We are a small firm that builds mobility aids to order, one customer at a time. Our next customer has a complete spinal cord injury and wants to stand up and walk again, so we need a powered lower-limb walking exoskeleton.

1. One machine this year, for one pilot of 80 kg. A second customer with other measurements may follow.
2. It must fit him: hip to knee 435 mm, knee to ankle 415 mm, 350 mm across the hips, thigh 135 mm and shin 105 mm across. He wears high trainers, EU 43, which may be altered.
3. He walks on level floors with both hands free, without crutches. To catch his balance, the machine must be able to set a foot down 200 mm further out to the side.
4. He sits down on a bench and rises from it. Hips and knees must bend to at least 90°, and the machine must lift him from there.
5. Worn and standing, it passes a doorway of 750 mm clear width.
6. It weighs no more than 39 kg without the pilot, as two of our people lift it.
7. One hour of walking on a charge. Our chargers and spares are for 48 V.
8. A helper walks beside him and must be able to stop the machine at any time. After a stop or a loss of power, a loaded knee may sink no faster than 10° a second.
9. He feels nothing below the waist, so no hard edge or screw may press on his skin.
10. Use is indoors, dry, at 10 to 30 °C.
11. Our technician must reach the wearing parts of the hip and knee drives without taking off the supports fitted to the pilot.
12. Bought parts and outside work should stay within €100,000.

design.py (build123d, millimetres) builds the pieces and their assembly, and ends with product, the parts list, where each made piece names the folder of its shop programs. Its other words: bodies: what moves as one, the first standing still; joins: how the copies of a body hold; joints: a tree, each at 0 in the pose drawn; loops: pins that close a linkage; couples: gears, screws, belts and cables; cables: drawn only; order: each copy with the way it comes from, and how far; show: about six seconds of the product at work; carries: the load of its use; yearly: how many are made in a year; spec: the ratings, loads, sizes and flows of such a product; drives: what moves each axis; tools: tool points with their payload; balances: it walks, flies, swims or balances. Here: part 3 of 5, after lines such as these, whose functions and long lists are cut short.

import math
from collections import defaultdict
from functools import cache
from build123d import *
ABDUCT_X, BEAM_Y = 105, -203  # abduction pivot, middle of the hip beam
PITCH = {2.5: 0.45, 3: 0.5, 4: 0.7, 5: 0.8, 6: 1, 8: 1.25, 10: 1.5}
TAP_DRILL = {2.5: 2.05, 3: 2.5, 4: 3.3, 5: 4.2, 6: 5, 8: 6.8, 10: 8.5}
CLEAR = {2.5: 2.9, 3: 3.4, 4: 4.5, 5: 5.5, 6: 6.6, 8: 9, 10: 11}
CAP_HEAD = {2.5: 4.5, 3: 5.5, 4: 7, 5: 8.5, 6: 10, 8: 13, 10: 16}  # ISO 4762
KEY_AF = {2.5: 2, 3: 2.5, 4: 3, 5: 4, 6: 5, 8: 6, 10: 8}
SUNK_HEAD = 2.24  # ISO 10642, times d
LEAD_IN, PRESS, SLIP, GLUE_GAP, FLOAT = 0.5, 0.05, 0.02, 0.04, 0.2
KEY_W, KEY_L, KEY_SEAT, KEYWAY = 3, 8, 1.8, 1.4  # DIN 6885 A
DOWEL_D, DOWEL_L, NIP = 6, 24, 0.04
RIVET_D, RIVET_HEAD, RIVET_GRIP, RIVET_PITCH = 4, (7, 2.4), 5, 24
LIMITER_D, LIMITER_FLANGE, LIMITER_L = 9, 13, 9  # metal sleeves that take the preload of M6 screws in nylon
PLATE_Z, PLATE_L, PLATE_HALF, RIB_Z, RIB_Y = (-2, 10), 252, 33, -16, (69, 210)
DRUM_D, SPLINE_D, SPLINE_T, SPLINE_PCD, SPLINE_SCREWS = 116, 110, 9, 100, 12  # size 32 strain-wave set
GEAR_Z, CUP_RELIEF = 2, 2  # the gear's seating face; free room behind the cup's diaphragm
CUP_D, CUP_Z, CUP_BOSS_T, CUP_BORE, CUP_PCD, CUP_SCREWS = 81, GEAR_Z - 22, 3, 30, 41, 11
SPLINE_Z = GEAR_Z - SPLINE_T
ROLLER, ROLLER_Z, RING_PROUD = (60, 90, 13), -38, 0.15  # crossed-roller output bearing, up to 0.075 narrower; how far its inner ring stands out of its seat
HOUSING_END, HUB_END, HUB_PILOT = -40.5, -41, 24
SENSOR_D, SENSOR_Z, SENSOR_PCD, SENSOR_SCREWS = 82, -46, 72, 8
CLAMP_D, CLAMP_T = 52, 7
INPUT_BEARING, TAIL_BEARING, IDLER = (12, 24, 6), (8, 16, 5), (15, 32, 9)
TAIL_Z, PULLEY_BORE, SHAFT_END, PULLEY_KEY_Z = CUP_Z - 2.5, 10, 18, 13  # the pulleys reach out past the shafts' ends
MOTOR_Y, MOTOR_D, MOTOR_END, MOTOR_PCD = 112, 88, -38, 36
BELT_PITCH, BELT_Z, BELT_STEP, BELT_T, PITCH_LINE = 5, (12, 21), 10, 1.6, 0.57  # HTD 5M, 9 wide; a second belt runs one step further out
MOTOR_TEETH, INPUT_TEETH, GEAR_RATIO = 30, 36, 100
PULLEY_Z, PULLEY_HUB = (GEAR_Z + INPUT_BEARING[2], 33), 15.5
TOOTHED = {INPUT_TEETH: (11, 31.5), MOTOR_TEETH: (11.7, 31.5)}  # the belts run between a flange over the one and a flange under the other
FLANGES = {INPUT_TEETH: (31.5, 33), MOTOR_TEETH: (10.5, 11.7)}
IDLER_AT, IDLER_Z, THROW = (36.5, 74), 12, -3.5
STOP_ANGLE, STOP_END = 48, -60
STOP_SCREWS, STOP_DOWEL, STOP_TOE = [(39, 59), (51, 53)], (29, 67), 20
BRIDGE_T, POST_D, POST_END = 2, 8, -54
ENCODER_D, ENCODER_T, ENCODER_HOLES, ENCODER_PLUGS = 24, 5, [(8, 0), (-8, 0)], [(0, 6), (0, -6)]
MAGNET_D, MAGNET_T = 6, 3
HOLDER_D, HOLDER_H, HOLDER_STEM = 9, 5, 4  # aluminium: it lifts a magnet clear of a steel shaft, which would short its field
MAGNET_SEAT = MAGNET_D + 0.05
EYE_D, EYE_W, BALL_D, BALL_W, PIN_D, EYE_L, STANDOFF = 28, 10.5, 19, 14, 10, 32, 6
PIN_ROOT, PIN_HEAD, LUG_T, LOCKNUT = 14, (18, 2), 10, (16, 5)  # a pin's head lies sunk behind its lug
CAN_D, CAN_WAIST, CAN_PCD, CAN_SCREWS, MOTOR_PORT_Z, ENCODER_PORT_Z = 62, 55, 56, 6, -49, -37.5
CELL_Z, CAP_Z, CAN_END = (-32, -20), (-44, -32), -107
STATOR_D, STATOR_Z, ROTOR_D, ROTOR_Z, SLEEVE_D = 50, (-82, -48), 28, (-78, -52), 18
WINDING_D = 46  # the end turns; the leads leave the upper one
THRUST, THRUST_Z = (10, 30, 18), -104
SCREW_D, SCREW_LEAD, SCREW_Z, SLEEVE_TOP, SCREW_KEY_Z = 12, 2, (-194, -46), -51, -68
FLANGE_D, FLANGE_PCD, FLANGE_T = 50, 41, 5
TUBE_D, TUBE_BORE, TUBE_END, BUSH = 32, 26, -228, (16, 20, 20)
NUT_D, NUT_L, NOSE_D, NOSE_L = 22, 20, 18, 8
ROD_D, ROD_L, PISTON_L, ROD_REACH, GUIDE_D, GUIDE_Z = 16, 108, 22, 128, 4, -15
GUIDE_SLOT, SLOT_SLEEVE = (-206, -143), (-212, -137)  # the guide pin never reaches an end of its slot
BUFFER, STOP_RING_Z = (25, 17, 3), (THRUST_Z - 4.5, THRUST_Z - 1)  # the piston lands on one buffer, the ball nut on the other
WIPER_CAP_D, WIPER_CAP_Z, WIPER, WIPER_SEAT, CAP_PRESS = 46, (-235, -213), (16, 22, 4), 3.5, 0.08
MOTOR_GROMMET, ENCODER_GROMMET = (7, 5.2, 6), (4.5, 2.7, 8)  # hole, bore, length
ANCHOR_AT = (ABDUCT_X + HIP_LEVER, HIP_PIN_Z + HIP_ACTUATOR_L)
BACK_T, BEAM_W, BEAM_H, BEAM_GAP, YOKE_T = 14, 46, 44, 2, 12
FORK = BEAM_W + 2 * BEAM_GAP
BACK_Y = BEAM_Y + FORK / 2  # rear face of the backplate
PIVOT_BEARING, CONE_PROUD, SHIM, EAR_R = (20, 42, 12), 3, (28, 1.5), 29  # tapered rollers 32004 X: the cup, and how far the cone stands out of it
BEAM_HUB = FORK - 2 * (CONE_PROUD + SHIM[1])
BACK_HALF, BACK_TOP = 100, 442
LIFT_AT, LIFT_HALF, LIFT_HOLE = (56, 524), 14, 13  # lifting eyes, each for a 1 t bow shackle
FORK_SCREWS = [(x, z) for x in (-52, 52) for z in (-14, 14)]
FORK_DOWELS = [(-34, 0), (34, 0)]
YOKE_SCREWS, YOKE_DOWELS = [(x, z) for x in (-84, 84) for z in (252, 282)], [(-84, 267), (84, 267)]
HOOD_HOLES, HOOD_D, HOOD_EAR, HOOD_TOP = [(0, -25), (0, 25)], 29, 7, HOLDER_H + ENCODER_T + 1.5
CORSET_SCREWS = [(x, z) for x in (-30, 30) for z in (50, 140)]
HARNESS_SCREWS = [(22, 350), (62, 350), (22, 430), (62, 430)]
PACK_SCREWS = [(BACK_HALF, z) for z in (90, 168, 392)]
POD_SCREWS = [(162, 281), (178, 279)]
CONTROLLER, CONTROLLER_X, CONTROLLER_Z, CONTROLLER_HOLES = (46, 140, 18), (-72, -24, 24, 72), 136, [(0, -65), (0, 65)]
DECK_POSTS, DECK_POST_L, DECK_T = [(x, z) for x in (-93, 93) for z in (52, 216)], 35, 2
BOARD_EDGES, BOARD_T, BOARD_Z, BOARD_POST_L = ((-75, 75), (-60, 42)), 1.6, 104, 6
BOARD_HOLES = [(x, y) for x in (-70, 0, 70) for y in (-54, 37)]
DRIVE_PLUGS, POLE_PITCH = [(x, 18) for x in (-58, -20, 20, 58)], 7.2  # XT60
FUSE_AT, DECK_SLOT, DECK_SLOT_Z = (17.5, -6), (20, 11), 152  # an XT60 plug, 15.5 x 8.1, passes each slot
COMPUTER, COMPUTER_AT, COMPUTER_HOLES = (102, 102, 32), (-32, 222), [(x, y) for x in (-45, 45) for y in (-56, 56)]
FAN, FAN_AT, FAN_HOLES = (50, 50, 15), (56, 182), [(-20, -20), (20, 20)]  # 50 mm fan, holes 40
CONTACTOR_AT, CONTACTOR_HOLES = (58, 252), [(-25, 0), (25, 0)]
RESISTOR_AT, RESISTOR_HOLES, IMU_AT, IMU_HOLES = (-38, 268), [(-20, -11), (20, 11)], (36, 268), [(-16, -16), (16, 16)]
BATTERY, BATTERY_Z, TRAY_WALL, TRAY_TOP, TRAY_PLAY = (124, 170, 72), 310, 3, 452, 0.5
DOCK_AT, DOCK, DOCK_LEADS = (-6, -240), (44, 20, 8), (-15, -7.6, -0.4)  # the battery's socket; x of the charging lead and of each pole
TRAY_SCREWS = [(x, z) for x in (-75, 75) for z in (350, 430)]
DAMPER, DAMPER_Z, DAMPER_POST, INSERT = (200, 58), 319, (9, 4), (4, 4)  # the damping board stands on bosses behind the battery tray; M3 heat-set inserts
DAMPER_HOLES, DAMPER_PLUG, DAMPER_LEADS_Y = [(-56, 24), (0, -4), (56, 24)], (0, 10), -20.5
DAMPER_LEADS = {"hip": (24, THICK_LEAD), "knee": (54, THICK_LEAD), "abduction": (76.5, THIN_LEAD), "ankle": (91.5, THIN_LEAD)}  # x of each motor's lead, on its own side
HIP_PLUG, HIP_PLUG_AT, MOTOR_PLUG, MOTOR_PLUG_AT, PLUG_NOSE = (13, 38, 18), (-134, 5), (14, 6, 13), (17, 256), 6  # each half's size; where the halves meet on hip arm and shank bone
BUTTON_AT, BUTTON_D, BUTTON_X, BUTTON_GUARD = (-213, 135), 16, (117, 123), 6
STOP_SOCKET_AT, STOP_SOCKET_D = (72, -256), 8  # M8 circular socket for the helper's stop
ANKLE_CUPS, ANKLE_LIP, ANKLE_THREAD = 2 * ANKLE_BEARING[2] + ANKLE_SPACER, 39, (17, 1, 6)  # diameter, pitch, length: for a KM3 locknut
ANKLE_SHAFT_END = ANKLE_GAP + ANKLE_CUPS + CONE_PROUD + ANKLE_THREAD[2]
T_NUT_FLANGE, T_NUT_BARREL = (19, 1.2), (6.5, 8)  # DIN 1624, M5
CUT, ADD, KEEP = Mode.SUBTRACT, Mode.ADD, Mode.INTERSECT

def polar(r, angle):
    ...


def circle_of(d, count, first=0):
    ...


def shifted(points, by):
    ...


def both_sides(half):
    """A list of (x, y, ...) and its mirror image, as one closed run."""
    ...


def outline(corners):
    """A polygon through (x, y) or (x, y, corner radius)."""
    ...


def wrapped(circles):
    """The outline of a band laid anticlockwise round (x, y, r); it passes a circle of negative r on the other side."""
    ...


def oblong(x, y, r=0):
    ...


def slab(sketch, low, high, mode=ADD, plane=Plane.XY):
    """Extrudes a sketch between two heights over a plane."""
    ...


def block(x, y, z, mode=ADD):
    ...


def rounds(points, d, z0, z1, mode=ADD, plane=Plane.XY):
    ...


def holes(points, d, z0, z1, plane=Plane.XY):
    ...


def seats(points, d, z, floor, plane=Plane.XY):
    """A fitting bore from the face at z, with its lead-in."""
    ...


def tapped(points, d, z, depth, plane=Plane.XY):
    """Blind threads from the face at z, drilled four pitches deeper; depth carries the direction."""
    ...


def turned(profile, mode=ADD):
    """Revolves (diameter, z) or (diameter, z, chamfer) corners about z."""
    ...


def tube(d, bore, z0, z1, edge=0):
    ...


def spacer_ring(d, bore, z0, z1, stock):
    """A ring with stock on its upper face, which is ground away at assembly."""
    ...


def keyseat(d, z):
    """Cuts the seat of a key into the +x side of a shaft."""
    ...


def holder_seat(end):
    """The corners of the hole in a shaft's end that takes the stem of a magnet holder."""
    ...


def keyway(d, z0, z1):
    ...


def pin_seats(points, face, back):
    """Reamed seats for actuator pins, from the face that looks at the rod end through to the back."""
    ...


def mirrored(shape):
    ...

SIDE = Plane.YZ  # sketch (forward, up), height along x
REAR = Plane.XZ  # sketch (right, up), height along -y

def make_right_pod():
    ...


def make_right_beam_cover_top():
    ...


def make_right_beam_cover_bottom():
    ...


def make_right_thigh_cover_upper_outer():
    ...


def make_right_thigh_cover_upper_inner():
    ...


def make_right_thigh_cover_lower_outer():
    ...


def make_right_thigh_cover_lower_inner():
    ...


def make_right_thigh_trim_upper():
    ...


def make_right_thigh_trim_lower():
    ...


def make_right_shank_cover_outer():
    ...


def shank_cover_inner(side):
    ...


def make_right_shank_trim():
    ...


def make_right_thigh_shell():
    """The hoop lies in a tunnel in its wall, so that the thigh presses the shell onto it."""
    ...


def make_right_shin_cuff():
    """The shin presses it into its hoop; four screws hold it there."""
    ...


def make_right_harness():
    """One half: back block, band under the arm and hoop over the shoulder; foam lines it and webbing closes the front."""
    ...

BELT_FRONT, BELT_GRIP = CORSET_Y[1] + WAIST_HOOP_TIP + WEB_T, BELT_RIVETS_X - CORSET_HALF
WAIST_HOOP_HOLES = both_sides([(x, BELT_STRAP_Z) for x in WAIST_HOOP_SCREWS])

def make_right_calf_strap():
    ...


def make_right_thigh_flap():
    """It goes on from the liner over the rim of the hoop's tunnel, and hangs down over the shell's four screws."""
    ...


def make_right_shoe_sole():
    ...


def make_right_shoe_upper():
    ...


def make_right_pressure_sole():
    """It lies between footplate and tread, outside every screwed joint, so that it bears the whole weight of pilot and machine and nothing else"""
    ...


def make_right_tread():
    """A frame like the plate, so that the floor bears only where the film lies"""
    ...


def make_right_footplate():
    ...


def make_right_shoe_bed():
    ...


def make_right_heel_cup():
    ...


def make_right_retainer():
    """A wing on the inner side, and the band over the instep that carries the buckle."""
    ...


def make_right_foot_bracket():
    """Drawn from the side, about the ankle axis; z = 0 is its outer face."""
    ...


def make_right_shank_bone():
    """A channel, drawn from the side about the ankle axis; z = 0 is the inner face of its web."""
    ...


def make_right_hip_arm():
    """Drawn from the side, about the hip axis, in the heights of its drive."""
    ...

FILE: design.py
# ======== Pelvis: plates are drawn from behind, z pointing backward

@cache
def make_backplate():
    (lift_x, lift_z), half = LIFT_AT, LIFT_HALF
    right = [(ABDUCT_X + EAR_R, -EAR_R, EAR_R - 0.1), (ABDUCT_X + EAR_R, EAR_R, EAR_R - 6), (BACK_HALF, EAR_R, 8), (BACK_HALF, BACK_TOP, 16),
             (lift_x + half, BACK_TOP, 7), (lift_x + half, lift_z + half, half - 0.1), (lift_x - half, lift_z + half, half - 0.1), (lift_x - half, BACK_TOP, 7)]
    pivots = both_sides([(ABDUCT_X, 0)])
    with BuildPart() as plate:
        slab(outline(both_sides(right)), -BACK_T, 0)
        for base, tip in ((133, 78), (147, 194)):  # a truss, as the load paths run
            slab(outline([(-46, base, 7), (46, base, 7), (14, tip, 7), (-14, tip, 7)]), -BACK_T, 0, CUT)
            for way in (1, -1):
                slab(outline([(way * x, z, 7) for x, z in ((57, base), (85, base), (85, tip), (25, tip))]), -BACK_T, 0, CUT)
        slab(outline(both_sides([(84, 208, 8), (84, 238, 6), (72, 243, 6), (72, 291, 6), (85, 296, 6), (85, 342, 8)])), -BACK_T, 0, CUT)  # the yoke ties the two sides here
        for x, z in (((-85, 85), (358, 422)), ((-20, 20), (-17, 61)), ((42, 84), (34, 64)), ((-84, -42), (34, 64))):
            slab(oblong(x, z, 8), -BACK_T, 0, CUT)
        seats(pivots, PIVOT_BEARING[1], 0, -PIVOT_BEARING[2])
        holes(pivots, 36, -BACK_T, 0)
        holes(both_sides([LIFT_AT]), LIFT_HOLE, -BACK_T, 0)
        holes(FORK_SCREWS + YOKE_SCREWS, 8, -BACK_T, 0)
        holes(FORK_DOWELS, 10, -BACK_T, 0)
        holes(YOKE_DOWELS, DOWEL_D, -BACK_T, 0)
        holes(CORSET_SCREWS + both_sides(HARNESS_SCREWS), 6, -BACK_T, 0)
        holes(DECK_POSTS + TRAY_SCREWS + WAIST_HOOP_HOLES, 4, -BACK_T, 0)
        holes([(x + u, CONTROLLER_Z + v) for x in CONTROLLER_X for u, v in CONTROLLER_HOLES], 3, -BACK_T, 0)
        for way in (1, -1):
            tapped([(z, -BACK_T / 2) for x, z in PACK_SCREWS], 4, way * BACK_HALF, -way * 9.5, SIDE)
    return plate.part


@cache
def make_pivot_spacer():
    with BuildPart() as spacer:
        slab(outline(both_sides([(38, -12, 7), (42, -23, 5), (61, -23, 7), (61, 23, 7), (42, 23, 5), (38, 12, 7)])), 0, FORK)
        slab(oblong((-24, 24), (-7.5, 7.5), 7), 0, FORK, CUT)
        holes(FORK_SCREWS, CLEAR[8], 0, FORK)
        holes(FORK_DOWELS, 10, 0, FORK)
        holes(both_sides([(50, 0)]), 12, 0, FORK)
    return spacer.part


@cache
def make_pivot_bridge():
    pivots = both_sides([(ABDUCT_X, 0)])
    with BuildPart() as bridge:
        slab(outline(both_sides([(66, -23, 30), (90, -EAR_R, 20), (ABDUCT_X + 26, -EAR_R, 20), (ABDUCT_X + 26, EAR_R, 20), (90, EAR_R, 20), (66, 23, 30)])), 0, BACK_T)
        slab(oblong((-24, 24), (-14, 14), 7), 0, BACK_T, CUT)
        seats(pivots, PIVOT_BEARING[1], 0, PIVOT_BEARING[2])
        holes(pivots, 36, 0, BACK_T)
        holes(FORK_SCREWS, CLEAR[8], 0, BACK_T)
        holes(FORK_DOWELS, 10, 0, BACK_T)
        holes([(x, z) for x, _ in pivots for _, z in HOOD_HOLES], 3, 0, BACK_T)
    return bridge.part


PIVOT_L = FORK + 2 * PIVOT_BEARING[2] + 1


@cache
def make_pivot_shaft():
    """It is pressed into the beam up to its collar."""
    d, c, first = PIVOT_BEARING[0], LEAD_IN, PIVOT_BEARING[2] + CONE_PROUD + SHIM[1]
    collar = first + BEAM_HUB
    with BuildPart() as shaft:
        turned([(12.5, 0), (d, 0, c), (d, first), (d + PRESS, first), (d + PRESS, collar), (25, collar), (25, collar + SHIM[1]), (d, collar + SHIM[1]), (d, PIVOT_L, c),
                *holder_seat(PIVOT_L), (0, PIVOT_L - 7), (12.5, PIVOT_L - 7)])
    return shaft.part


@cache
def make_yoke():
    x, z = ANCHOR_AT
    with BuildPart() as yoke:
        slab(outline(both_sides([(100, 241, 10), (156, z - 14, 40), (x + 14, z - 14, 13.9), (x + 14, z + 14, 13.9), (100, z + 17, 40)])), 0, YOKE_T)
        for way in (1, -1):
            slab(outline([(way * 98, 254, 6), (way * 150, z - 5, 6), (way * 150, z + 8, 6), (way * 98, z + 6, 6)]), 0, YOKE_T, CUT)
        for span in ((-52, -24), (-12, 14), (26, 46)):
            slab(oblong(span, (251, 284), 6), 0, YOKE_T, CUT)
        holes(YOKE_SCREWS, CLEAR[8], 0, YOKE_T)
        holes(YOKE_DOWELS, DOWEL_D, 0, YOKE_T)
        pin_seats(both_sides([ANCHOR_AT]), YOKE_T, 0)
        holes(both_sides(POD_SCREWS), 4, 0, YOKE_T)
        holes([(at[0] + u, at[1] + v) for at, spots in ((RESISTOR_AT, RESISTOR_HOLES), (IMU_AT, IMU_HOLES)) for u, v in spots], 3, 0, YOKE_T)
    return yoke.part


DECK_SMALL_HOLES = shifted(BOARD_HOLES, (0, BOARD_Z)) + shifted(COMPUTER_HOLES, COMPUTER_AT) + shifted(FAN_HOLES, FAN_AT) + shifted(CONTACTOR_HOLES, CONTACTOR_AT)


@cache
def make_electronics_deck():
    with BuildPart() as deck:
        slab(outline(both_sides([(100, 44, 6), (100, 60, 6), (83, 68, 6), (83, 200, 6), (100, 208, 6), (100, 228, 10), (92, 284, 8)])), 0, DECK_T)
        holes(DECK_POSTS, CLEAR[4], 0, DECK_T)
        holes(DECK_SMALL_HOLES, 4.2, 0, DECK_T)  # for clinch nuts
        holes([FAN_AT], 44, 0, DECK_T)
        slab(oblong((-62, 62), (60, 134), 8), 0, DECK_T, CUT)
        slab(oblong((-64, 0), (184, 260), 8), 0, DECK_T, CUT)
        for x, y in DRIVE_PLUGS:
            slab(Pos(x, DECK_SLOT_Z) * oblong(*((-size / 2, size / 2) for size in DECK_SLOT), 2), 0, DECK_T, CUT)
    return deck.part


TRAY_DEEP = BATTERY[2] + 2 * (TRAY_PLAY + TRAY_WALL)
DAMPER_SEAT = TRAY_DEEP + DAMPER_POST[1]


@cache
def make_battery_tray():
    half, deep = BATTERY[0] / 2 + TRAY_PLAY, BATTERY[2] + 2 * TRAY_PLAY
    dock = lambda grow: Pos(DOCK_AT[0], BACK_Y - DOCK_AT[1]) * oblong(*((-size / 2 - grow, size / 2 + grow) for size in DOCK[:2]), 2)
    with BuildPart() as tray:
        slab(oblong((-half - TRAY_WALL, half + TRAY_WALL), (BATTERY_Z - TRAY_WALL, TRAY_TOP), 3), 0, TRAY_DEEP)
        slab(oblong((-83, 83), (340, 440), 6), 0, 4)
        block((-half, half), (BATTERY_Z, TRAY_TOP + 1), (TRAY_WALL, TRAY_WALL + deep), CUT)
        slab(oblong((-46, 46), (BATTERY_Z + 18, TRAY_TOP - 18), 10), 0, 90, CUT)
        slab(oblong((BATTERY_Z + 22, TRAY_TOP - 18), (16, TRAY_DEEP - 14), 10), -90, 90, CUT, SIDE)
        for grow, depth, mode in ((3, DOCK[2], ADD), (0.3, 3, CUT), (-2.7, DOCK[2], CUT)):
            slab(dock(grow), -BATTERY_Z, depth - BATTERY_Z, mode, REAR)
        holes(TRAY_SCREWS, CLEAR[4], 0, 4)
        rounds(shifted(DAMPER_HOLES, (0, DAMPER_Z)), DAMPER_POST[0], TRAY_DEEP, DAMPER_SEAT)
        holes(shifted(DAMPER_HOLES, (0, DAMPER_Z)), INSERT[0], DAMPER_SEAT - INSERT[1] - 1, DAMPER_SEAT)
    return tray.part


@cache
def make_battery_socket():
    w, h, t = DOCK
    with BuildPart() as dock:
        slab(oblong((-w / 2, w / 2), (-h / 2, h / 2), 2), -3, 0)
        slab(oblong((3 - w / 2, w / 2 - 3), (3 - h / 2, h / 2 - 3), 2), -t, 0)
        holes([(x - DOCK_AT[0], 0) for x in DOCK_LEADS], 5.6, -t, 0)
    return dock.part


@cache
def make_power_board():
    with BuildPart() as board:
        slab(oblong(*BOARD_EDGES, 3), 0, BOARD_T)
        holes(BOARD_HOLES, 3.2, 0, BOARD_T)
        holes([FUSE_AT], 2.4, 0, BOARD_T)  # the fuse holder's peg
    return board.part


DAMPER_EDGES = [(-size / 2, size / 2) for size in DAMPER]


@cache
def make_damping_board():
    """Twelve relays that short the windings of all eight motors whenever their coils are dead."""
    with BuildPart() as board:
        slab(oblong(*DAMPER_EDGES, 3), 0, BOARD_T)
        holes(DAMPER_HOLES, 3.2, 0, BOARD_T)
        for x, (_, pitch, drill) in DAMPER_LEADS.values():
            holes(both_sides([(x + core * pitch, DAMPER_LEADS_Y) for core in (-1, 0, 1)]), drill, 0, BOARD_T)
    return board.part


@cache
def cable_socket(size):
    """One half of a connector in a loom; its mouth lies at z = 0."""
    w, h, t = size
    with BuildPart() as half:
        slab(oblong((-w / 2, w / 2), (-h / 2, h / 2), 2), -t, 0)
        slab(oblong((1 - w / 2, w / 2 - 1), (1 - h / 2, h / 2 - 1), 1), -PLUG_NOSE, 0, CUT)
    return half.part


@cache
def cable_plug(size):
    w, h, t = size
    with BuildPart() as half:
        slab(oblong((-w / 2, w / 2), (-h / 2, h / 2), 2), 0, t)
        slab(oblong((1 - w / 2, w / 2 - 1), (1 - h / 2, h / 2 - 1), 1), -PLUG_NOSE, 0)
    return half.part


def boxed(size, spots, d, foot=3):
    """A bought unit: its case with a foot at each screw."""
    w, h, t = size
    with BuildPart() as unit:
        slab(oblong((-w / 2, w / 2), (-h / 2, h / 2), 2), 0, t)
        for x, y in spots:
            holes([(x, y)], 7, foot, t)
            rounds([(x, y)], 8, 0, foot)
            slab(oblong((min(x * 0.8, x) - 2, max(x * 0.8, x) + 2), (min(y * 0.8, y) - 2, max(y * 0.8, y) + 2)), 0, foot)
        holes(spots, CLEAR[d], 0, foot)
    return unit.part


@cache
def make_motor_controller():
    w, h, t = CONTROLLER
    with BuildPart() as controller:
        slab(oblong((-w / 2, w / 2), (-h / 2, h / 2), 2), 0, 3)  # heat spreader
        block((-w / 2, w / 2), (-h / 2 + 10, h / 2 - 10), (3, 8))
        rounds([(x, y) for x in (-10, 10) for y in range(-36, -11, 12)], 10, 8, t)
        for y in (-h / 2 + 10, h / 2 - 22):
            block((-w / 2 + 3, w / 2 - 3), (y, y + 12), (8, t))  # plugs
        holes(CONTROLLER_HOLES, CLEAR[3], 0, 3)
    return controller.part


@cache
def make_computer():
    return boxed(COMPUTER, COMPUTER_HOLES, 3)


@cache
def make_contactor():
    return boxed((38, 44, 44), CONTACTOR_HOLES, 3)


@cache
def make_brake_resistor():
    return boxed((50, 15, 16), RESISTOR_HOLES, 3)


@cache
def make_inertial_sensor():
    return boxed((40, 24, 13), IMU_HOLES, 3)


@cache
def make_fan():
    with BuildPart() as fan:
        slab(oblong((-FAN[0] / 2, FAN[0] / 2), (-FAN[1] / 2, FAN[1] / 2), 4), 0, FAN[2])
        holes([(0, 0)], 46, 0, FAN[2])
        rounds([(0, 0)], 22, 0, FAN[2] - 1)
        for turn in (0, 60, 120):
            slab(Rot(0, 0, turn) * oblong((-24, 24), (-1.5, 1.5)), 0, 2)
        holes(FAN_HOLES, CLEAR[3], 0, FAN[2])
    return fan.part


@cache
def make_battery():
    w, h, t = BATTERY
    with BuildPart() as battery:
        slab(oblong((-w / 2, w / 2), (0, h), 4), 0, t)
    return battery.part


@cache
def make_stop_button():
    with BuildPart() as button:
        turned([(0, -26), (BUTTON_D, -26), (BUTTON_D, 0), (19, 0), (19, 2, 0.8), (13, 2), (13, 4, 0.6), (0, 4)])
    return button.part


@cache
def make_main_switch():
    """Only its key turns it"""
    with BuildPart() as lock:
        turned([(0, -26), (BUTTON_D, -26), (BUTTON_D, 0), (19, 0), (19, 2, 0.8), (0, 2)])
        block((-1, 1), (-4, 4), (-14, 2), CUT)
    return lock.part


@cache
def make_stop_socket():
    with BuildPart() as plug:
        turned([(0, -12), (STOP_SOCKET_D, -12), (STOP_SOCKET_D, 0), (11, 0), (11, 2.5), (8, 2.5), (8, 8, 0.5), (5.5, 8), (5.5, 2), (0, 2)])
    return plug.part


# ======== Rotary drive

@cache
def make_bearing_housing():
    c, rim = LEAD_IN, PLATE_Z[0] - 0.5
    with BuildPart() as housing:
        turned([(85, HOUSING_END, c), (DRUM_D, HOUSING_END, c), (DRUM_D, rim, c), (SPLINE_D, rim, c), (SPLINE_D, SPLINE_Z), (ROLLER[1], SPLINE_Z, c), (ROLLER[1], ROLLER_Z), (85, ROLLER_Z)])
        tapped(circle_of(SPLINE_PCD, SPLINE_SCREWS, 15), 4, SPLINE_Z, -14)
        holes(circle_of(SPLINE_PCD + 1, SPLINE_SCREWS), 8, SPLINE_Z, ROLLER_Z + 1)
        holes(circle_of(SPLINE_PCD + 3, SPLINE_SCREWS, 15), 9, HOUSING_END, HOUSING_END + 10)
    return housing.part


SPACER_END = SPLINE_Z + NIP


@cache
def make_bearing_spacer(stock=0):
    """Ground to suit its own housing and bearing, a little longer than its room, so that the circular spline nips the outer ring through it; its bore is the gear's clearance circle."""
    with BuildPart() as spacer:
        spacer_ring(ROLLER[1] - 0.1, 86, ROLLER_Z + ROLLER[2], SPACER_END, stock)
    return spacer.part

@cache
def make_output_hub():
    """It bears on the cup's boss only, and its nose centres the cup and the clamp ring. Its seat is shorter than the bearing, so that the torque sensor clamps the inner ring."""
    c, face, shoulder, nose = LEAD_IN, ROLLER_Z + RING_PROUD, ROLLER_Z + ROLLER[2], CUP_Z + CUP_BOSS_T + 3
    with BuildPart() as hub:
        turned([(POST_D, HUB_END), (HUB_PILOT - SLIP, HUB_END, c), (HUB_PILOT - SLIP, face), (ROLLER[0], face, c), (ROLLER[0], shoulder), (68, shoulder), (68, CUP_Z - CUP_RELIEF, c),
                (CLAMP_D, CUP_Z - CUP_RELIEF), (CLAMP_D, CUP_Z, 0.3),
                (CUP_BORE - SLIP, CUP_Z), (CUP_BORE - SLIP, nose, c), (TAIL_BEARING[1], nose, 0.3), (TAIL_BEARING[1], TAIL_Z - FLOAT), (13, TAIL_Z - FLOAT), (13, TAIL_Z - 1.5), (POST_D, TAIL_Z - 1.5)])
        holes(circle_of(CUP_PCD, CUP_SCREWS), CLEAR[6], face, CUP_Z)
    return hub.part


@cache
def make_clamp_ring():
    with BuildPart() as ring:
        tube(CLAMP_D, CUP_BORE, 0, CLAMP_T, LEAD_IN)
        holes(circle_of(CUP_PCD, CUP_SCREWS), 6, 0, CLAMP_T)
    return ring.part


GENERATOR_KEY_Z = GEAR_Z - SPLINE_T / 2


@cache
def make_input_shaft():
    c, d, tail, step = 0.3, INPUT_BEARING[0], TAIL_Z + TAIL_BEARING[2], PULLEY_Z[0] - 0.5
    with BuildPart() as shaft:
        turned([(0, TAIL_Z), (TAIL_BEARING[0], TAIL_Z, c), (TAIL_BEARING[0], tail), (10.4, tail), (10.4, SPLINE_Z - 2), (16, SPLINE_Z - 2, c), (16, SPLINE_Z), (d, SPLINE_Z), (d, step, c),
                (PULLEY_BORE - SLIP, step), (PULLEY_BORE - SLIP, SHAFT_END, c), (0, SHAFT_END)])
        tapped([(0, 0)], 4, SHAFT_END, -10)
        keyseat(d, GENERATOR_KEY_Z)
        keyseat(PULLEY_BORE, PULLEY_KEY_Z)
    return shaft.part


def pulley_r(teeth):
    return teeth * BELT_PITCH / math.tau - PITCH_LINE


GROOVE_D, GROOVE_SUNK, TOOTH_TIP = 3.2, 0.56, 0.48  # HTD 5M: 2.16 deep, with rounded tips


def pulley_blank(teeth):
    (first, last), flange = TOOTHED[teeth], FLANGES[teeth]
    d, rim, top = 2 * pulley_r(teeth), round(2 * pulley_r(teeth) + 5), max(last, flange[1])
    with BuildPart() as blank:
        turned([(PULLEY_BORE, PULLEY_Z[0], LEAD_IN), (PULLEY_HUB, PULLEY_Z[0]), (PULLEY_HUB, first), (d, first), (d, last), (PULLEY_BORE, last)])
        tube(rim, PULLEY_BORE, *flange)
        holes([(0, 0)], rim - 16, SHAFT_END + 0.5, top)
    return blank.part


def groove(teeth):
    """The flank of the groove that lies on +x: the centre of its tip's radius, where that leaves the rim, and where it meets the root."""
    rim, root = pulley_r(teeth), GROOVE_D / 2
    far, sunk = rim - TOOTH_TIP, rim - GROOVE_SUNK
    angle = math.degrees(math.acos((far ** 2 + sunk ** 2 - (root + TOOTH_TIP) ** 2) / (2 * far * sunk)))
    centre, middle = Vector(polar(far, angle)), Vector(sunk, 0)
    return centre, Vector(polar(rim, angle)), middle + (centre - middle).normalized() * root


def pulley(teeth):
    centre, tip, flank = groove(teeth)
    rim, other = pulley_r(teeth), lambda p: Vector(p.X, -p.Y)
    crown = centre + ((tip + flank) / 2 - centre).normalized() * TOOTH_TIP
    with BuildSketch() as gap:
        with BuildLine():
            ThreePointArc(tip, crown, flank)
            ThreePointArc(flank, (rim - GROOVE_SUNK - GROOVE_D / 2, 0), other(flank))
            ThreePointArc(other(flank), other(crown), other(tip))
            Polyline(other(tip), other(tip) + (1, 0), tip + (1, 0), tip)
        make_face()
    with BuildSketch() as gaps:
        with PolarLocations(0, teeth):
            add(gap.sketch)
    with BuildPart() as wheel:
        add(pulley_blank(teeth))
        slab(gaps.sketch, *TOOTHED[teeth], CUT)
        keyway(PULLEY_BORE, *PULLEY_Z)
    return wheel.part


@cache
def make_input_pulley():
    return pulley(INPUT_TEETH)


@cache
def make_motor_pulley():
    return pulley(MOTOR_TEETH)


@cache
def make_belt():
    run = lambda t: wrapped([(0, 0, pulley_r(INPUT_TEETH) + t), (*IDLER_AT, t - IDLER[1] / 2 - BELT_T), (0, MOTOR_Y, pulley_r(MOTOR_TEETH) + t)])
    with BuildPart() as belt:
        slab(run(BELT_T), *BELT_Z)
        slab(run(0), *BELT_Z, CUT)
    return belt.part


@cache
def make_tensioner():
    """An eccentric: a pin key in the small hole turns it under its screw, and so sets both belts."""
    top = IDLER_Z + IDLER[2] + BELT_STEP
    with BuildPart() as bush:
        turned([(0, PLATE_Z[1]), (19, PLATE_Z[1], 0.3), (19, IDLER_Z), (IDLER[0], IDLER_Z), (IDLER[0], top, 0.3), (0, top)])
        holes([(0, THROW)], 4.2, PLATE_Z[1], top)
        holes([(0, 4.5)], 3, PLATE_Z[1], top)
    return bush.part


@cache
def make_stop_block():
    """A post on a foot that reaches out along the line of the blow; a dowel there takes the shear, and two screws through the bone the tipping."""
    face = [(*polar(60, 90 - STOP_ANGLE), 1), (*polar(79, 90 - STOP_ANGLE), 1), (54, 62, 5)]
    with BuildPart() as stop:
        slab(outline([*face, (36, 67, 5), (30, 54, 3)]), STOP_END, PLATE_Z[0])
        slab(outline([*face, (27, 76, 5), (20, 66, 5), (30, 54, 3)]), PLATE_Z[0] - STOP_TOE, PLATE_Z[0])
        tapped(STOP_SCREWS, 6, PLATE_Z[0], -16)
        holes([STOP_DOWEL], DOWEL_D, PLATE_Z[0] - STOP_TOE, PLATE_Z[0])
        tapped(STOP_SCREWS, 4, STOP_END, 9)  # for the encoder bridge
    return stop.part


@cache
def make_mirrored_stop_block():
    return mirrored(make_stop_block())


@cache
def make_encoder_bridge():
    right = [(13, -13, 12), (13, 45, 8), (58, 45, 6), (58, 59, 6), (41, 67, 6), (13, 67, 8), (13, MOTOR_Y + 13, 12)]
    with BuildPart() as bridge:
        slab(outline(both_sides(right)), 0, BRIDGE_T)
        holes(both_sides(STOP_SCREWS), CLEAR[4], 0, BRIDGE_T)
        holes(ENCODER_HOLES + shifted(ENCODER_HOLES, (0, MOTOR_Y)), CLEAR[2.5], 0, BRIDGE_T)
        holes(ENCODER_PLUGS + shifted(ENCODER_PLUGS, (0, MOTOR_Y)), 6, 0, BRIDGE_T)
    return bridge.part


@cache
def make_magnet_post():
    with BuildPart() as post:
        turned([(0, POST_END + MAGNET_T), (MAGNET_SEAT, POST_END + MAGNET_T), (MAGNET_SEAT, POST_END), (11, POST_END, 0.3), (11, HUB_END), (POST_D - GLUE_GAP, HUB_END), (POST_D - GLUE_GAP, HUB_END + 6, LEAD_IN), (0, HUB_END + 6)])
    return post.part


@cache
def make_magnet_holder():
    with BuildPart() as holder:
        turned([(0, -HOLDER_STEM), (MAGNET_D, -HOLDER_STEM, LEAD_IN), (MAGNET_D, 0), (HOLDER_D, 0), (HOLDER_D, HOLDER_H, 0.3), (MAGNET_SEAT, HOLDER_H), (MAGNET_SEAT, HOLDER_H - MAGNET_T), (0, HOLDER_H - MAGNET_T)])
    return holder.part


@cache
def make_circular_spline():
    with BuildPart() as spline:
        tube(SPLINE_D, CUP_D + 0.4, SPLINE_Z, GEAR_Z, 0.3)
        holes(circle_of(SPLINE_PCD, SPLINE_SCREWS, 15), CLEAR[4], SPLINE_Z, GEAR_Z)
    return spline.part


@cache
def make_flexspline():
    boss = CUP_Z + CUP_BOSS_T
    with BuildPart() as cup:
        turned([(CUP_BORE, CUP_Z), (CUP_D, CUP_Z), (CUP_D, GEAR_Z - 0.5), (CUP_D - 1.2, GEAR_Z - 0.5), (CUP_D - 1.2, CUP_Z + 0.6), (CLAMP_D + 1, CUP_Z + 0.6), (CLAMP_D + 1, boss), (CUP_BORE, boss)])
        holes(circle_of(CUP_PCD, CUP_SCREWS), CLEAR[6], CUP_Z, boss)
    return cup.part


@cache
def make_wave_generator():
    d = INPUT_BEARING[0]
    with BuildPart() as generator:
        turned([(d, SPLINE_Z), (24, SPLINE_Z), (24, SPLINE_Z + 1), (CUP_D - 1.4, SPLINE_Z + 1), (CUP_D - 1.4, GEAR_Z - 1.5), (15.6, GEAR_Z - 1.5), (15.6, GEAR_Z), (d, GEAR_Z)])
        keyway(d, SPLINE_Z, GEAR_Z)
    return generator.part


@cache
def make_torque_sensor():
    with BuildPart() as sensor:
        turned([(HUB_PILOT, ROLLER_Z), (66, ROLLER_Z), (66, ROLLER_Z - 1), (SENSOR_D - SLIP, ROLLER_Z - 1), (SENSOR_D - SLIP, SENSOR_Z), (58, SENSOR_Z), (58, SENSOR_Z + 1), (HUB_PILOT, SENSOR_Z + 1)])
        holes(circle_of(CUP_PCD, CUP_SCREWS), CLEAR[6], SENSOR_Z, ROLLER_Z)
        holes(circle_of(SENSOR_PCD, SENSOR_SCREWS), 5, SENSOR_Z, ROLLER_Z)
    return sensor.part


@cache
def make_joint_motor_stator():
    base = PLATE_Z[0]
    with BuildPart() as stator:
        turned([(12.1, base), (46, base), (46, base - 5), (76, base - 5), (76, MOTOR_END + 6), (12.1, MOTOR_END + 6)])
        block((-6, 6), (20, 50), (base - 3, base))
        block((-7, 7), (46, 56), (base - 12, base))  # plug
        holes(circle_of(MOTOR_PCD, 4, 45), 4, base - 10, base)
    return stator.part


@cache
def make_joint_motor_rotor():
    hub, d = PULLEY_Z[0], PULLEY_BORE - SLIP
    with BuildPart() as rotor:
        turned([(0, SHAFT_END), (d, SHAFT_END, 0.3), (d, hub), (12, hub), (12, MOTOR_END + 5), (77, MOTOR_END + 5), (77, -6), (MOTOR_D, -6), (MOTOR_D, MOTOR_END, 2),
                (16, MOTOR_END), (16, HUB_END), (POST_D, HUB_END), (POST_D, HUB_END + 7), (0, HUB_END + 7)])
        holes(circle_of(54, 6), 16, MOTOR_END, MOTOR_END + 5)
        holes([(0, 0)], 4, SHAFT_END - 11, SHAFT_END)
        keyseat(PULLEY_BORE, PULLEY_KEY_Z)
    return rotor.part


@cache
def make_encoder():
    with BuildPart() as encoder:
        rounds([(0, 0)], ENCODER_D, 0, ENCODER_T)
        holes(ENCODER_HOLES, 2.5, 0, ENCODER_T)
    return encoder.part


# ======== Linear actuator

@cache
def make_motor_can():
    """The stator's iron stands on a shoulder, its end turns stay clear, and its leads go out over the iron."""
    c, top = LEAD_IN, CAP_Z[0]
    with BuildPart() as can:
        turned([(STATOR_D + GLUE_GAP, top, c), (CAN_D, top, c), (CAN_D, top - 12, c), (CAN_WAIST, top - 12), (CAN_WAIST, THRUST_Z + THRUST[2], 1), (FLANGE_D, THRUST_Z + THRUST[2]), (FLANGE_D, CAN_END, c), (THRUST[1], CAN_END, c),
                (THRUST[1], THRUST_Z + THRUST[2]), (TUBE_BORE, THRUST_Z + THRUST[2]), (TUBE_BORE, STATOR_Z[0] - 1), (WINDING_D + 2, STATOR_Z[0] - 1), (WINDING_D + 2, ROTOR_Z[0]), (STATOR_D + GLUE_GAP, ROTOR_Z[0])])
        tapped(circle_of(CAN_PCD, CAN_SCREWS, 30), 3, top, -8)
        tapped(circle_of(FLANGE_PCD, 4, 45), 4, CAN_END, 9)
        holes([(0, MOTOR_PORT_Z)], MOTOR_GROMMET[0], -CAN_D, -20, SIDE)
    return can.part


CAP_WEB = (SCREW_Z[1] + HOLDER_H + 1 + ENCODER_T, CAP_Z[1] - 1)


@cache
def make_encoder_cap():
    c, (low, top) = LEAD_IN, CAP_Z
    with BuildPart() as cap:
        turned([(0, CAP_WEB[0]), (46, CAP_WEB[0]), (46, low - 2), (STATOR_D - SLIP, low - 2, c), (STATOR_D - SLIP, low), (CAN_D, low, c), (CAN_D, top, c), (30, top), (30, CAP_WEB[1]), (0, CAP_WEB[1])])
        holes(circle_of(CAN_PCD, CAN_SCREWS, 30), CLEAR[3], low, top)
        holes(ENCODER_HOLES, CLEAR[2.5], *CAP_WEB)
        holes([(0, ENCODER_PORT_Z)], ENCODER_GROMMET[0], -CAN_D, -20, SIDE)
    return cap.part


@cache
def make_rotor_sleeve():
    c, low = 0.3, THRUST_Z + THRUST[2]
    with BuildPart() as sleeve:
        turned([(THRUST[0], low, c), (15, low, c), (15, ROTOR_Z[0] - 2.5), (22, ROTOR_Z[0] - 2.5), (22, ROTOR_Z[0]), (SLEEVE_D - GLUE_GAP, ROTOR_Z[0]), (SLEEVE_D - GLUE_GAP, SLEEVE_TOP, c), (THRUST[0], SLEEVE_TOP, c)])
        keyway(THRUST[0], low, SLEEVE_TOP)
    return sleeve.part


@cache
def make_actuator_stator():
    with BuildPart() as stator:
        tube(STATOR_D, ROTOR_D + 1, *ROTOR_Z)
        tube(WINDING_D, ROTOR_D + 3, *STATOR_Z)
    return stator.part


@cache
def make_stop_ring():
    """It stands still under the thrust bearings' outer ring and carries a buffer, so that the ball nut never reaches the screw's collar."""
    low, flange = STOP_RING_Z
    with BuildPart() as stop:
        turned([(BUFFER[1], low), (TUBE_BORE - 0.1, low, 0.3), (TUBE_BORE - 0.1, flange), (THRUST[1] - SLIP, flange), (THRUST[1] - SLIP, THRUST_Z), (22, THRUST_Z), (22, flange), (BUFFER[1], flange)])
    return stop.part


@cache
def make_actuator_tube():
    """Its spigot is faced to suit, so that it nips the thrust bearings through the stop ring."""
    c, flange = LEAD_IN, CAN_END - FLANGE_T
    with BuildPart() as guide:
        turned([(TUBE_BORE, STOP_RING_Z[1], 0.3), (THRUST[1] - SLIP, STOP_RING_Z[1], 0.3), (THRUST[1] - SLIP, CAN_END), (FLANGE_D, CAN_END, c), (FLANGE_D, flange, c), (TUBE_D, flange), (TUBE_D, TUBE_END, c),
                (BUSH[1], TUBE_END, c), (BUSH[1], TUBE_END + BUSH[2]), (TUBE_BORE, TUBE_END + BUSH[2])])
        holes(circle_of(FLANGE_PCD, 4, 45), CLEAR[4], flange, CAN_END)
        slab(oblong((-GUIDE_D / 2 - 0.05, GUIDE_D / 2 + 0.05), GUIDE_SLOT, GUIDE_D / 2 + 0.05), 10, TUBE_D, CUT, SIDE)
    return guide.part


@cache
def make_actuator_rod():
    c, d = LEAD_IN, ROD_D - 0.04
    with BuildPart() as rod:
        turned([(NOSE_D, 0), (TUBE_BORE - 0.2, 0, c), (TUBE_BORE - 0.2, -PISTON_L, c), (d, -PISTON_L), (d, -ROD_L, 1), (PIN_D, -ROD_L), (PIN_D, 15 - ROD_L), (TAP_DRILL[PIN_D], 15 - ROD_L),
                (TAP_DRILL[PIN_D], 21 - ROD_L), (0, 21 - ROD_L), (0, -76), (12.5, -76), (12.5, -12), (NOSE_D - 1, -12), (NOSE_D - 1, -9.5), (NOSE_D, -9.5)])  # M18x1 for the ball nut
        holes([(0, GUIDE_Z - 2)], GUIDE_D, 0, TUBE_BORE, SIDE)
    return rod.part


def flanged_sleeve(d, bore, length, flange):
    with BuildPart() as sleeve:
        turned([(bore, -length), (d, -length), (d, 0), (flange, 0), (flange, 1), (bore, 1)])
    return sleeve.part


@cache
def make_compression_limiter():
    return flanged_sleeve(LIMITER_D, CLEAR[6], LIMITER_L, LIMITER_FLANGE)


@cache
def make_motor_grommet():
    return flanged_sleeve(*MOTOR_GROMMET, 10)


@cache
def make_encoder_grommet():
    return flanged_sleeve(*ENCODER_GROMMET, 7)


@cache
def make_wiper_cap():
    low, top = WIPER_CAP_Z
    with BuildPart() as cap:
        turned([(17, low), (WIPER_CAP_D, low, 2), (WIPER_CAP_D, top - 6, 1), (TUBE_D + 4, top - 6), (TUBE_D + 4, top), (TUBE_D - CAP_PRESS, top, LEAD_IN), (TUBE_D - CAP_PRESS, TUBE_END), (WIPER[1], TUBE_END), (WIPER[1], TUBE_END - WIPER_SEAT), (17, TUBE_END - WIPER_SEAT)])
    return cap.part


@cache
def make_pin_spacer():
    with BuildPart() as spacer:
        turned([(PIN_ROOT + 0.1, 0), (20, 0, 0.3), (20, STANDOFF - 1.5), (14, STANDOFF), (10.2, STANDOFF), (10.2, STANDOFF - 1.5), (PIN_ROOT + 0.1, STANDOFF - 1.5)])
    return spacer.part


@cache
def make_actuator_pin():
    """Pressed through its lug from behind; a screw in its end draws ball, spacer and lug against its head."""
    (head, thick), step, end = PIN_HEAD, STANDOFF - 1.8, STANDOFF + BALL_W - 0.3
    with BuildPart() as pin:
        turned([(8, -LUG_T - thick), (head, -LUG_T - thick, 0.3), (head, -LUG_T), (PIN_ROOT + 0.03, -LUG_T), (PIN_ROOT + 0.03, step, LEAD_IN), (PIN_D - SLIP, step), (PIN_D - SLIP, end, LEAD_IN), (0, end), (0, -2), (8, -2)])
        tapped([(0, 0)], 5, end, -9.5)
    return pin.part


@cache
def make_ball_screw():
    low, top = SCREW_Z
    with BuildPart() as screw:
        turned([(0, low), (SCREW_D, low, 0.5), (SCREW_D, THRUST_Z - 2.5), (15, THRUST_Z - 2.5), (15, THRUST_Z), (THRUST[0], THRUST_Z), (THRUST[0], top, 0.4), *holder_seat(top)])
        keyseat(THRUST[0], SCREW_KEY_Z)
    return screw.part


@cache
def make_ball_nut():
    with BuildPart() as nut:
        turned([(SCREW_D + 0.1, -NOSE_L), (NOSE_D, -NOSE_L), (NOSE_D, 0), (NUT_D, 0), (NUT_D, NUT_L, 0.5), (SCREW_D + 0.1, NUT_L)])
    return nut.part


@cache
def make_load_cell():
    low, top = CELL_Z
    with BuildPart() as cell:
        turned([(PIN_D, low + 1), (30, low + 1), (30, low), (CAN_D, low), (CAN_D, top, 0.5), (PIN_D, top)])
        holes(circle_of(CAN_PCD, CAN_SCREWS, 30), CLEAR[3], low, top)
    return cell.part


@cache
def make_rod_end_eye():
    with BuildPart() as eye:
        rounds([(0, 0)], EYE_D, -EYE_W / 2, EYE_W / 2, plane=REAR)
        rounds([(0, 0)], PIN_D, 1 - EYE_L, -11)
        holes([(0, 0)], BALL_D + 0.1, -EYE_W, EYE_W, REAR)
    return eye.part


@cache
def make_rod_end_ball():
    with BuildPart() as ball:
        rounds([(0, 0)], BALL_D, -EYE_W / 2, EYE_W / 2, plane=REAR)
        rounds([(0, 0)], 13, -BALL_W / 2, BALL_W / 2, plane=REAR)
        holes([(0, 0)], PIN_D, -BALL_W, BALL_W, REAR)
    return ball.part


# ======== Standard parts

@cache
def ring(d, bore, length):
    with BuildPart() as part:
        tube(d, bore, 0, length)
    return part.part


@cache
def bearing(size, outer):
    bore, d, width = size
    middle = bore + 0.32 * (d - bore) if d < 60 else (bore + d) / 2
    return ring(d, middle + 0.2, width) if outer else ring(middle, bore, width)


@cache
def cone(size):
    """The inner ring of a tapered roller bearing, which stands out of its cup at the top."""
    bore, d, width = size
    with BuildPart() as part:
        tube(bore + 0.32 * (d - bore), bore, 0, width + CONE_PROUD)
    return part.part


@cache
def rivet(grip):
    head, high = RIVET_HEAD
    with BuildPart() as part:
        turned([(0, high), (0.6 * head, 0.72 * high), (head, 0), (RIVET_D, 0), (RIVET_D, -grip), (head, -grip), (0.6 * head, -grip - 0.72 * high), (0, -grip - high)])
    return part.part


def socket(d, top, depth):
    with BuildSketch() as hexagon:
        RegularPolygon(d / 2, 6, major_radius=False)
    return Solid.extrude(Pos(0, 0, top) * hexagon.face(), (0, 0, -depth))


@cache
def cap_screw(d, length):
    with BuildPart() as screw:
        turned([(0, -length), (d, -length, d / 10), (d, 0), (CAP_HEAD[d], 0), (CAP_HEAD[d], d, d / 10), (0, d)])
        add(socket(KEY_AF[d], d, 0.55 * d), mode=CUT)
    return screw.part


@cache
def button_screw(d, length):
    head = {2.5: 4.7, 3: 5.7, 4: 7.6, 5: 9.5, 6: 10.5}[d]
    with BuildPart() as screw:
        turned([(0, -length), (d, -length, d / 10), (d, 0), (head, 0), (head, 0.08 * d), (0.9 * head, 0.22 * d), (0.75 * d, 0.55 * d), (0, 0.55 * d)])
        add(socket(0.6 * d, 0.55 * d, 0.35 * d), mode=CUT)
    return screw.part


@cache
def set_screw(d, length):
    with BuildPart() as screw:
        turned([(0, -length), (d, -length, 0.12 * d), (d, 0), (0, 0)])
        add(socket(d / 2, 0, 0.4 * d), mode=CUT)
    return screw.part


@cache
def sunk_screw(d, length):
    with BuildPart() as screw:
        turned([(0, -length), (d, -length, d / 10), (d, -(SUNK_HEAD - 1) * d / 2), (SUNK_HEAD * d, 0), (0, 0)])
        add(socket(0.62 * d, 0, 0.45 * d), mode=CUT)
    return screw.part


@cache
def tapping_screw(d, length):
    with BuildPart() as screw:
        turned([(0, -length), (0.2 * d, -length), (d, 0.8 * d - length), (d, 0), (1.9 * d, 0), (1.9 * d, 0.48 * d), (1.25 * d, 0.83 * d), (0, 0.83 * d)])
    return screw.part


@cache
def hexagon_nut(d, across, length):
    with BuildPart() as nut:
        add(socket(across, length, length))
        holes([(0, 0)], d, 0, length)
    return nut.part


@cache
def hexagon_post(d, across, length):
    with BuildPart() as post:
        add(socket(across, length, length))
        rounds([(0, 0)], d, -8, 0)
        holes([(0, 0)], d, length - 10, length)
    return post.part


@cache
def make_key():
    with BuildPart() as key:
        slab(oblong((-KEY_W / 2, KEY_W / 2), (-KEY_L / 2, KEY_L / 2), KEY_W / 2), 0, KEY_W)
    return key.part


@cache
def make_lamp():
    with BuildPart() as lamp:
        turned([(0, 0), (5.8, 0), (5.8, 1), (5, 1), (5, 8.6, 1.6), (0, 8.6)])
        block((-1.5, 1.5), (-0.25, 0.25), (-4, 0))
    return lamp.part


@cache
def dowel(d, length):
    with BuildPart() as pin:
        tube(d, 0, 0, length, d / 10)
    return pin.part


@cache
def make_clinch_nut():
    with BuildPart() as nut:
        turned([(3, -0.9), (4.2, -0.9), (4.2, 0), (6.3, 0), (6.3, 1.5), (3, 1.5)])
    return nut.part


@cache
def make_board_insert():
    with BuildPart() as insert:
        tube(INSERT[0], 3, -INSERT[1], 0)
    return insert.part


# ======== Pieces of the left leg
@cache
def make_left_hip_arm():
    return mirrored(make_right_hip_arm())


@cache
def make_left_shank_bone():
    return mirrored(make_right_shank_bone())


@cache
def make_left_foot_bracket():
    return mirrored(make_right_foot_bracket())


@cache
def make_left_footplate():
    return mirrored(make_right_footplate())


@cache
def make_left_pod():
    return mirrored(make_right_pod())


@cache
def make_left_beam_cover_top():
    return mirrored(make_right_beam_cover_top())


@cache
def make_left_beam_cover_bottom():
    return mirrored(make_right_beam_cover_bottom())


@cache
def make_left_shank_cover_outer():
    return mirrored(make_right_shank_cover_outer())


@cache
def make_left_shank_cover_inner():
    return mirrored(shank_cover_inner("Left"))


@cache
def make_left_thigh_cover_upper_outer():
    return mirrored(make_right_thigh_cover_upper_outer())


@cache
def make_left_thigh_cover_upper_inner():
    return mirrored(make_right_thigh_cover_upper_inner())


@cache
def make_left_thigh_cover_lower_outer():
    return mirrored(make_right_thigh_cover_lower_outer())


@cache
def make_left_thigh_cover_lower_inner():
    return mirrored(make_right_thigh_cover_lower_inner())


@cache
def make_left_thigh_trim_upper():
    return mirrored(make_right_thigh_trim_upper())


@cache
def make_left_thigh_trim_lower():
    return mirrored(make_right_thigh_trim_lower())


@cache
def make_left_shank_trim():
    return mirrored(make_right_shank_trim())


@cache
def make_left_harness():
    return mirrored(make_right_harness())


@cache
def make_left_thigh_shell():
    return mirrored(make_right_thigh_shell())


@cache
def make_left_thigh_flap():
    return mirrored(make_right_thigh_flap())


@cache
def make_left_shin_cuff():
    return mirrored(make_right_shin_cuff())


@cache
def make_left_shoe_bed():
    return mirrored(make_right_shoe_bed())


@cache
def make_left_heel_cup():
    return mirrored(make_right_heel_cup())


@cache
def make_left_tread():
    return mirrored(make_right_tread())


@cache
def make_left_calf_strap():
    return mirrored(make_right_calf_strap())


@cache
def make_left_retainer():
    return mirrored(make_right_retainer())


@cache
def make_left_shoe_sole():
    return mirrored(make_right_shoe_sole())


@cache
def make_left_shoe_upper():
    return mirrored(make_right_shoe_upper())


@cache
def make_left_pressure_sole():
    return mirrored(make_right_pressure_sole())


# ======== What each piece is

pieces, places, bodies = {}, defaultdict(list), {"pelvis": []}
joins, joints, couples, loops, drives, cables = [], [], [], [], [], []
SIDES = ("Right", "Left")
ALLOY, STEEL, BLACK, ORANGE = "aluminium 7075-T6", "alloy steel 42CrMo4", "#17181b paint", "#f2590f paint"


def made(names, material, finish, **more):
    for name in names.split(", "):
        for full in [name.replace("*", side) for side in SIDES] if "*" in name else [name]:
            pieces[full] = {"folder": full.lower().replace(" ", "_"), "material": material, "finish": finish, **more}


def thread(d, a, b, male=False, pitch=None):
    return {"male": male, "d": d, "pitch": pitch or PITCH[d], "from": list(a), "to": list(b)}


def threads(points, d, z0, z1):
    return [thread(d, (x, y, z0), (x, y, z1)) for x, y in points]


def bought(name, unit, grams=None, finish="steel", material="steel", **more):
    pieces[name] = {"bought": unit, **({"grams": grams, "finish": finish, "material": material} if grams else {}), **more}


made("Backplate, Pivot spacer, Pivot bridge, Yoke, Hip beam, Thigh bone, Bone spacer, Thigh bracket, Thigh hoop, * shank bone, * foot bracket, * footplate", ALLOY, "aluminium")
made("Bearing housing, Bearing spacer, Output hub, Input pulley, Motor pulley, Stop block, Mirrored stop block, Stop ring, Magnet post, Magnet holder, Ankle housing, Cup spacer, Motor can, Encoder cap, Rotor sleeve, Actuator tube, Strap stud, Tensioner", ALLOY, "aluminium")
made("Shin hoop, Waist hoop", ALLOY, "black anodised aluminium")
made("Wiper cap", "aluminium 6061-T6", ORANGE)
made("* hip arm, Input shaft, Pivot shaft, Ankle shaft, Cone spacer, Actuator rod, Clamp ring, Pin spacer, Actuator pin", STEEL, "steel")
made("Encoder bridge, Electronics deck", "aluminium 5052-H32", "aluminium")
made("Pack base, Pack middle, Pack lid, * pod, * beam cover top, * beam cover bottom, Hip cap, * shank cover outer, * shank cover inner", "PA12", BLACK)
made("* thigh cover upper outer, * thigh cover upper inner, * thigh cover lower outer, * thigh cover lower inner", "PA12", BLACK)
made("Pack trim, * thigh trim upper, * thigh trim lower, * shank trim", "PA12", ORANGE)
made("Corset, * harness, * thigh shell, * shin cuff, * shoe bed, * heel cup, Battery tray, Encoder hood, Ankle hood", "PA12", "black plastic")
made("Rear panel", "acrylic", "black plastic")
made("* tread", "rubber", "black rubber")
made("Thigh pad, Thigh liner, * thigh flap, Shin pad, Corset pad, Back pad, Chest pad", "foam", "black foam")
made("* calf strap, Thigh strap, Waist belt, Chest strap, Shoulder strap, * retainer, Retainer tab", "fabric", "black fabric")
made("Power board, Damping board", "FR4", "green")
pieces["Ankle shaft"]["threads"] = [thread(ANKLE_THREAD[0], (0, 0, ANKLE_SHAFT_END), (0, 0, ANKLE_SHAFT_END - ANKLE_THREAD[2]), True, ANKLE_THREAD[1])]
pieces["Actuator rod"]["threads"] = [thread(NOSE_D, (0, 0, 0), (0, 0, -9.5), pitch=1)]

GEAR, BALL_SCREW = "strain wave reducer component set CSD-32-100", "ball screw 12 x 2 with nut M18x1, ends machined"
OUTRUNNER, FRAMELESS = "brushless outrunner motor 88 x 36, 48 V, 3.6 N m, 3500 rpm, 40 A peak", "frameless brushless motor 50 x 26, 48 V, 0.64 N m, 1.8 N m and 22 A peak"
bought("Circular spline", GEAR, 260)
bought("Flexspline", GEAR, 80)
bought("Wave generator", GEAR, 170)  # ordered with a keyed bore; it is an ellipse, drawn round
bought("Torque sensor", "flat joint torque sensor 82 x 8, 300 N m, 5 V", 190, threads=threads(circle_of(SENSOR_PCD, SENSOR_SCREWS), 5, SENSOR_Z, ROLLER_Z - 1))
bought("Joint motor stator", OUTRUNNER, 270, "copper", threads=threads(circle_of(MOTOR_PCD, 4, 45), 4, PLATE_Z[0], PLATE_Z[0] - 10))
bought("Joint motor rotor", OUTRUNNER, 210, "blackened steel", threads=threads([(0, 0)], 4, SHAFT_END, SHAFT_END - 11))
bought("Belt", "toothed belt HTD 390-5M-9", 14, "black rubber", "rubber")
bought("Encoder", "magnetic encoder module 24 x 5, 5 V, absolute, BiSS-C chain in and out, status output", 5, "green plastic", "PBT", threads=threads(ENCODER_HOLES, 2.5, 0, ENCODER_T))
bought("Magnet", "MAGNET 6x3")  # magnetised across its diameter, which the stock name can't say
bought("Key", "parallel key DIN 6885 A 3x3x8", 0.5)
bought("Actuator stator", FRAMELESS, 210, "copper")
bought("Actuator rotor", FRAMELESS, 65)
bought("Ball screw", BALL_SCREW, 115, threads=[thread(THRUST[0], (0, 0, SCREW_Z[1]), (0, 0, SLEEVE_TOP - 2), True, 0.75)])
bought("Ball nut", BALL_SCREW, 55, threads=[thread(NOSE_D, (0, 0, -NOSE_L), (0, 0, 0), True, 1)])
bought("Load cell", "pancake load cell 62 x 12, 5 kN, 5 V", 110, "aluminium", "aluminium", threads=threads([(0, 0)], PIN_D, CELL_Z[1], CELL_Z[0] + 1))
bought("Rod end eye", "rod end bearing 10, male M10, short shank", 42, threads=[thread(PIN_D, (0, 0, 1 - EYE_L), (0, 0, -15), True)])
bought("Rod end ball", "rod end bearing 10, male M10, short shank", 16)
bought("Rod bush", "sintered bronze bush 16 x 20 x 20", 16, "bronze", "sintered bronze")
bought("Rod wiper", "rod wiper seal 16 x 22 x 4 NBR", 1, "black rubber", "rubber NBR")
bought("Screw locknut", "ISO4035 M10x0.75")
bought("Rod locknut", "ISO4035 M10")
bought("Buffer", "polyurethane bumper washer 25 x 17 x 3, 95 Shore A", 1, "#c98a2b plastic", "TPU")
bought("Slot sleeve", "heat-shrink sleeve, shrunk to 32, 75 long", 4, "black plastic", "HDPE")
bought("Shim ring", "shim ring DIN 988 20 x 28 x 1.5", 3.5)  # picked from its set of thicknesses, it sets the preload at the hip
bought("Pin washer", "washer ISO 7093 M5, 15 x 1.2", 1.5)
bought("Strap rivet", f"RIVET {RIVET_D}x{RIVET_GRIP}")
bought("Belt rivet", f"RIVET {RIVET_D}x{BELT_GRIP}")
bought("Harness rivet", f"RIVET {RIVET_D}x{2 * RIVET_GRIP}")
bought("Panel magnet", "MAGNET 10x3")
bought("Ankle locknut", "bearing locknut KM3, M17x1", 13, threads=[thread(17, (0, 0, 0), (0, 0, 5), pitch=1)])
bought("T-nut", "pronged T-nut DIN 1624 M5 x 8", 3.5, threads=threads([(0, 0)], 5, -T_NUT_BARREL[1], T_NUT_FLANGE[1]))
bought("Wide washer", "washer ISO 7093 M4, 12 x 1", 0.8)
bought("Compression limiter", "flanged compression limiter M6, 9 x 10", 0.9, "aluminium", "aluminium")
bought("Motor grommet", "cable sleeve grommet for a 7 mm hole", 0.1, "black rubber", "rubber")
bought("Encoder grommet", "cable sleeve grommet for a 4.5 mm hole", 0.1, "black rubber", "rubber")
bought("Clinch nut", "CLINCH M3")
bought("Board standoff", "STANDOFF M3x8")
bought("Deck post", "hexagon spacer M4 x 35, male and female", 4, "aluminium", "aluminium", threads=[thread(4, (0, 0, 0), (0, 0, -8), True), thread(4, (0, 0, DECK_POST_L), (0, 0, DECK_POST_L - 10))])
bought("Motor controller", "two-axis brushless motor controller 56 V, 2 x 60 A peak, separate logic supply, on a heat spreader", 170, "green plastic", "FR4")
bought("Computer", "single-board computer in its case, 12 V 25 W", 420, "black plastic", "aluminium")
bought("Contactor", "DC contactor 60 V 150 A, coil 48 V 3 W", 190, "black plastic", "PBT")
bought("Brake resistor", "aluminium-housed brake resistor 2 ohm 50 W", 35, "aluminium", "aluminium")
bought("Inertial sensor", "inertial measurement unit, 5 V", 20, "orange plastic", "aluminium")
bought("Fan", "fan 50 x 15, 12 V 2 W", 30, "black plastic", "PBT")
bought("Battery", "lithium-ion battery pack 48 V 15 Ah, 13S3P of 21700 cells, 120 A peak, with protection board and thermistor", 3300, "black plastic", "ABS")
bought("Battery socket", "blind-mate battery socket, 60 V 60 A, with charging contacts", 12, "black plastic", "PA6")
for name, unit in (("Stop button", "latching stop switch, two break contacts,"), ("Main switch", "key switch, key free when on and off,")):
    bought(name, f"{unit} 16 mm, 60 V 3 A", 18, "stainless steel", threads=[thread(BUTTON_D, (0, 0, 0), (0, 0, -14), True, 1)])
bought("Button nut", "panel nut M16x1", 3, threads=[thread(BUTTON_D, (0, 0, 0), (0, 0, 3), pitch=1)])
bought("Stop socket", "M8 circular panel socket, 4 poles, 60 V 3 A", 5, "stainless steel", "brass", threads=[thread(STOP_SOCKET_D, (0, 0, 0), (0, 0, -9), True, 0.5)])
bought("Socket nut", "panel nut M8x0.5", 0.6, threads=[thread(STOP_SOCKET_D, (0, 0, 0), (0, 0, 2), pitch=0.5)])
bought("Lamp", "LED 5", finish="#22e04a plastic")
bought("Sole amplifier", "eight-channel pressure sole amplifier, 5 V", 9, "green plastic", "FR4")
bought("Sensor hub", "six-channel sensor hub, 5 V, bus output, one BiSS-C channel wired straight through", 10, "green plastic", "FR4")
bought("Charging socket", "XT60 socket, 60 V 30 A", 4, "#f0c040 plastic", "PA6")
bought("Board insert", "INSERT M3x4")
for half in ("socket", "plug"):
    bought(f"Hip {half}", f"latching hybrid cable {half}, 9 power contacts of 40 A and 24 signal contacts", 16, "black plastic", "PBT")  # its latch isn't drawn
    bought(f"Motor {half}", f"MR30 cable {half}, 3 poles, 15 A", 1.5, "#f0c040 plastic", "PA6")
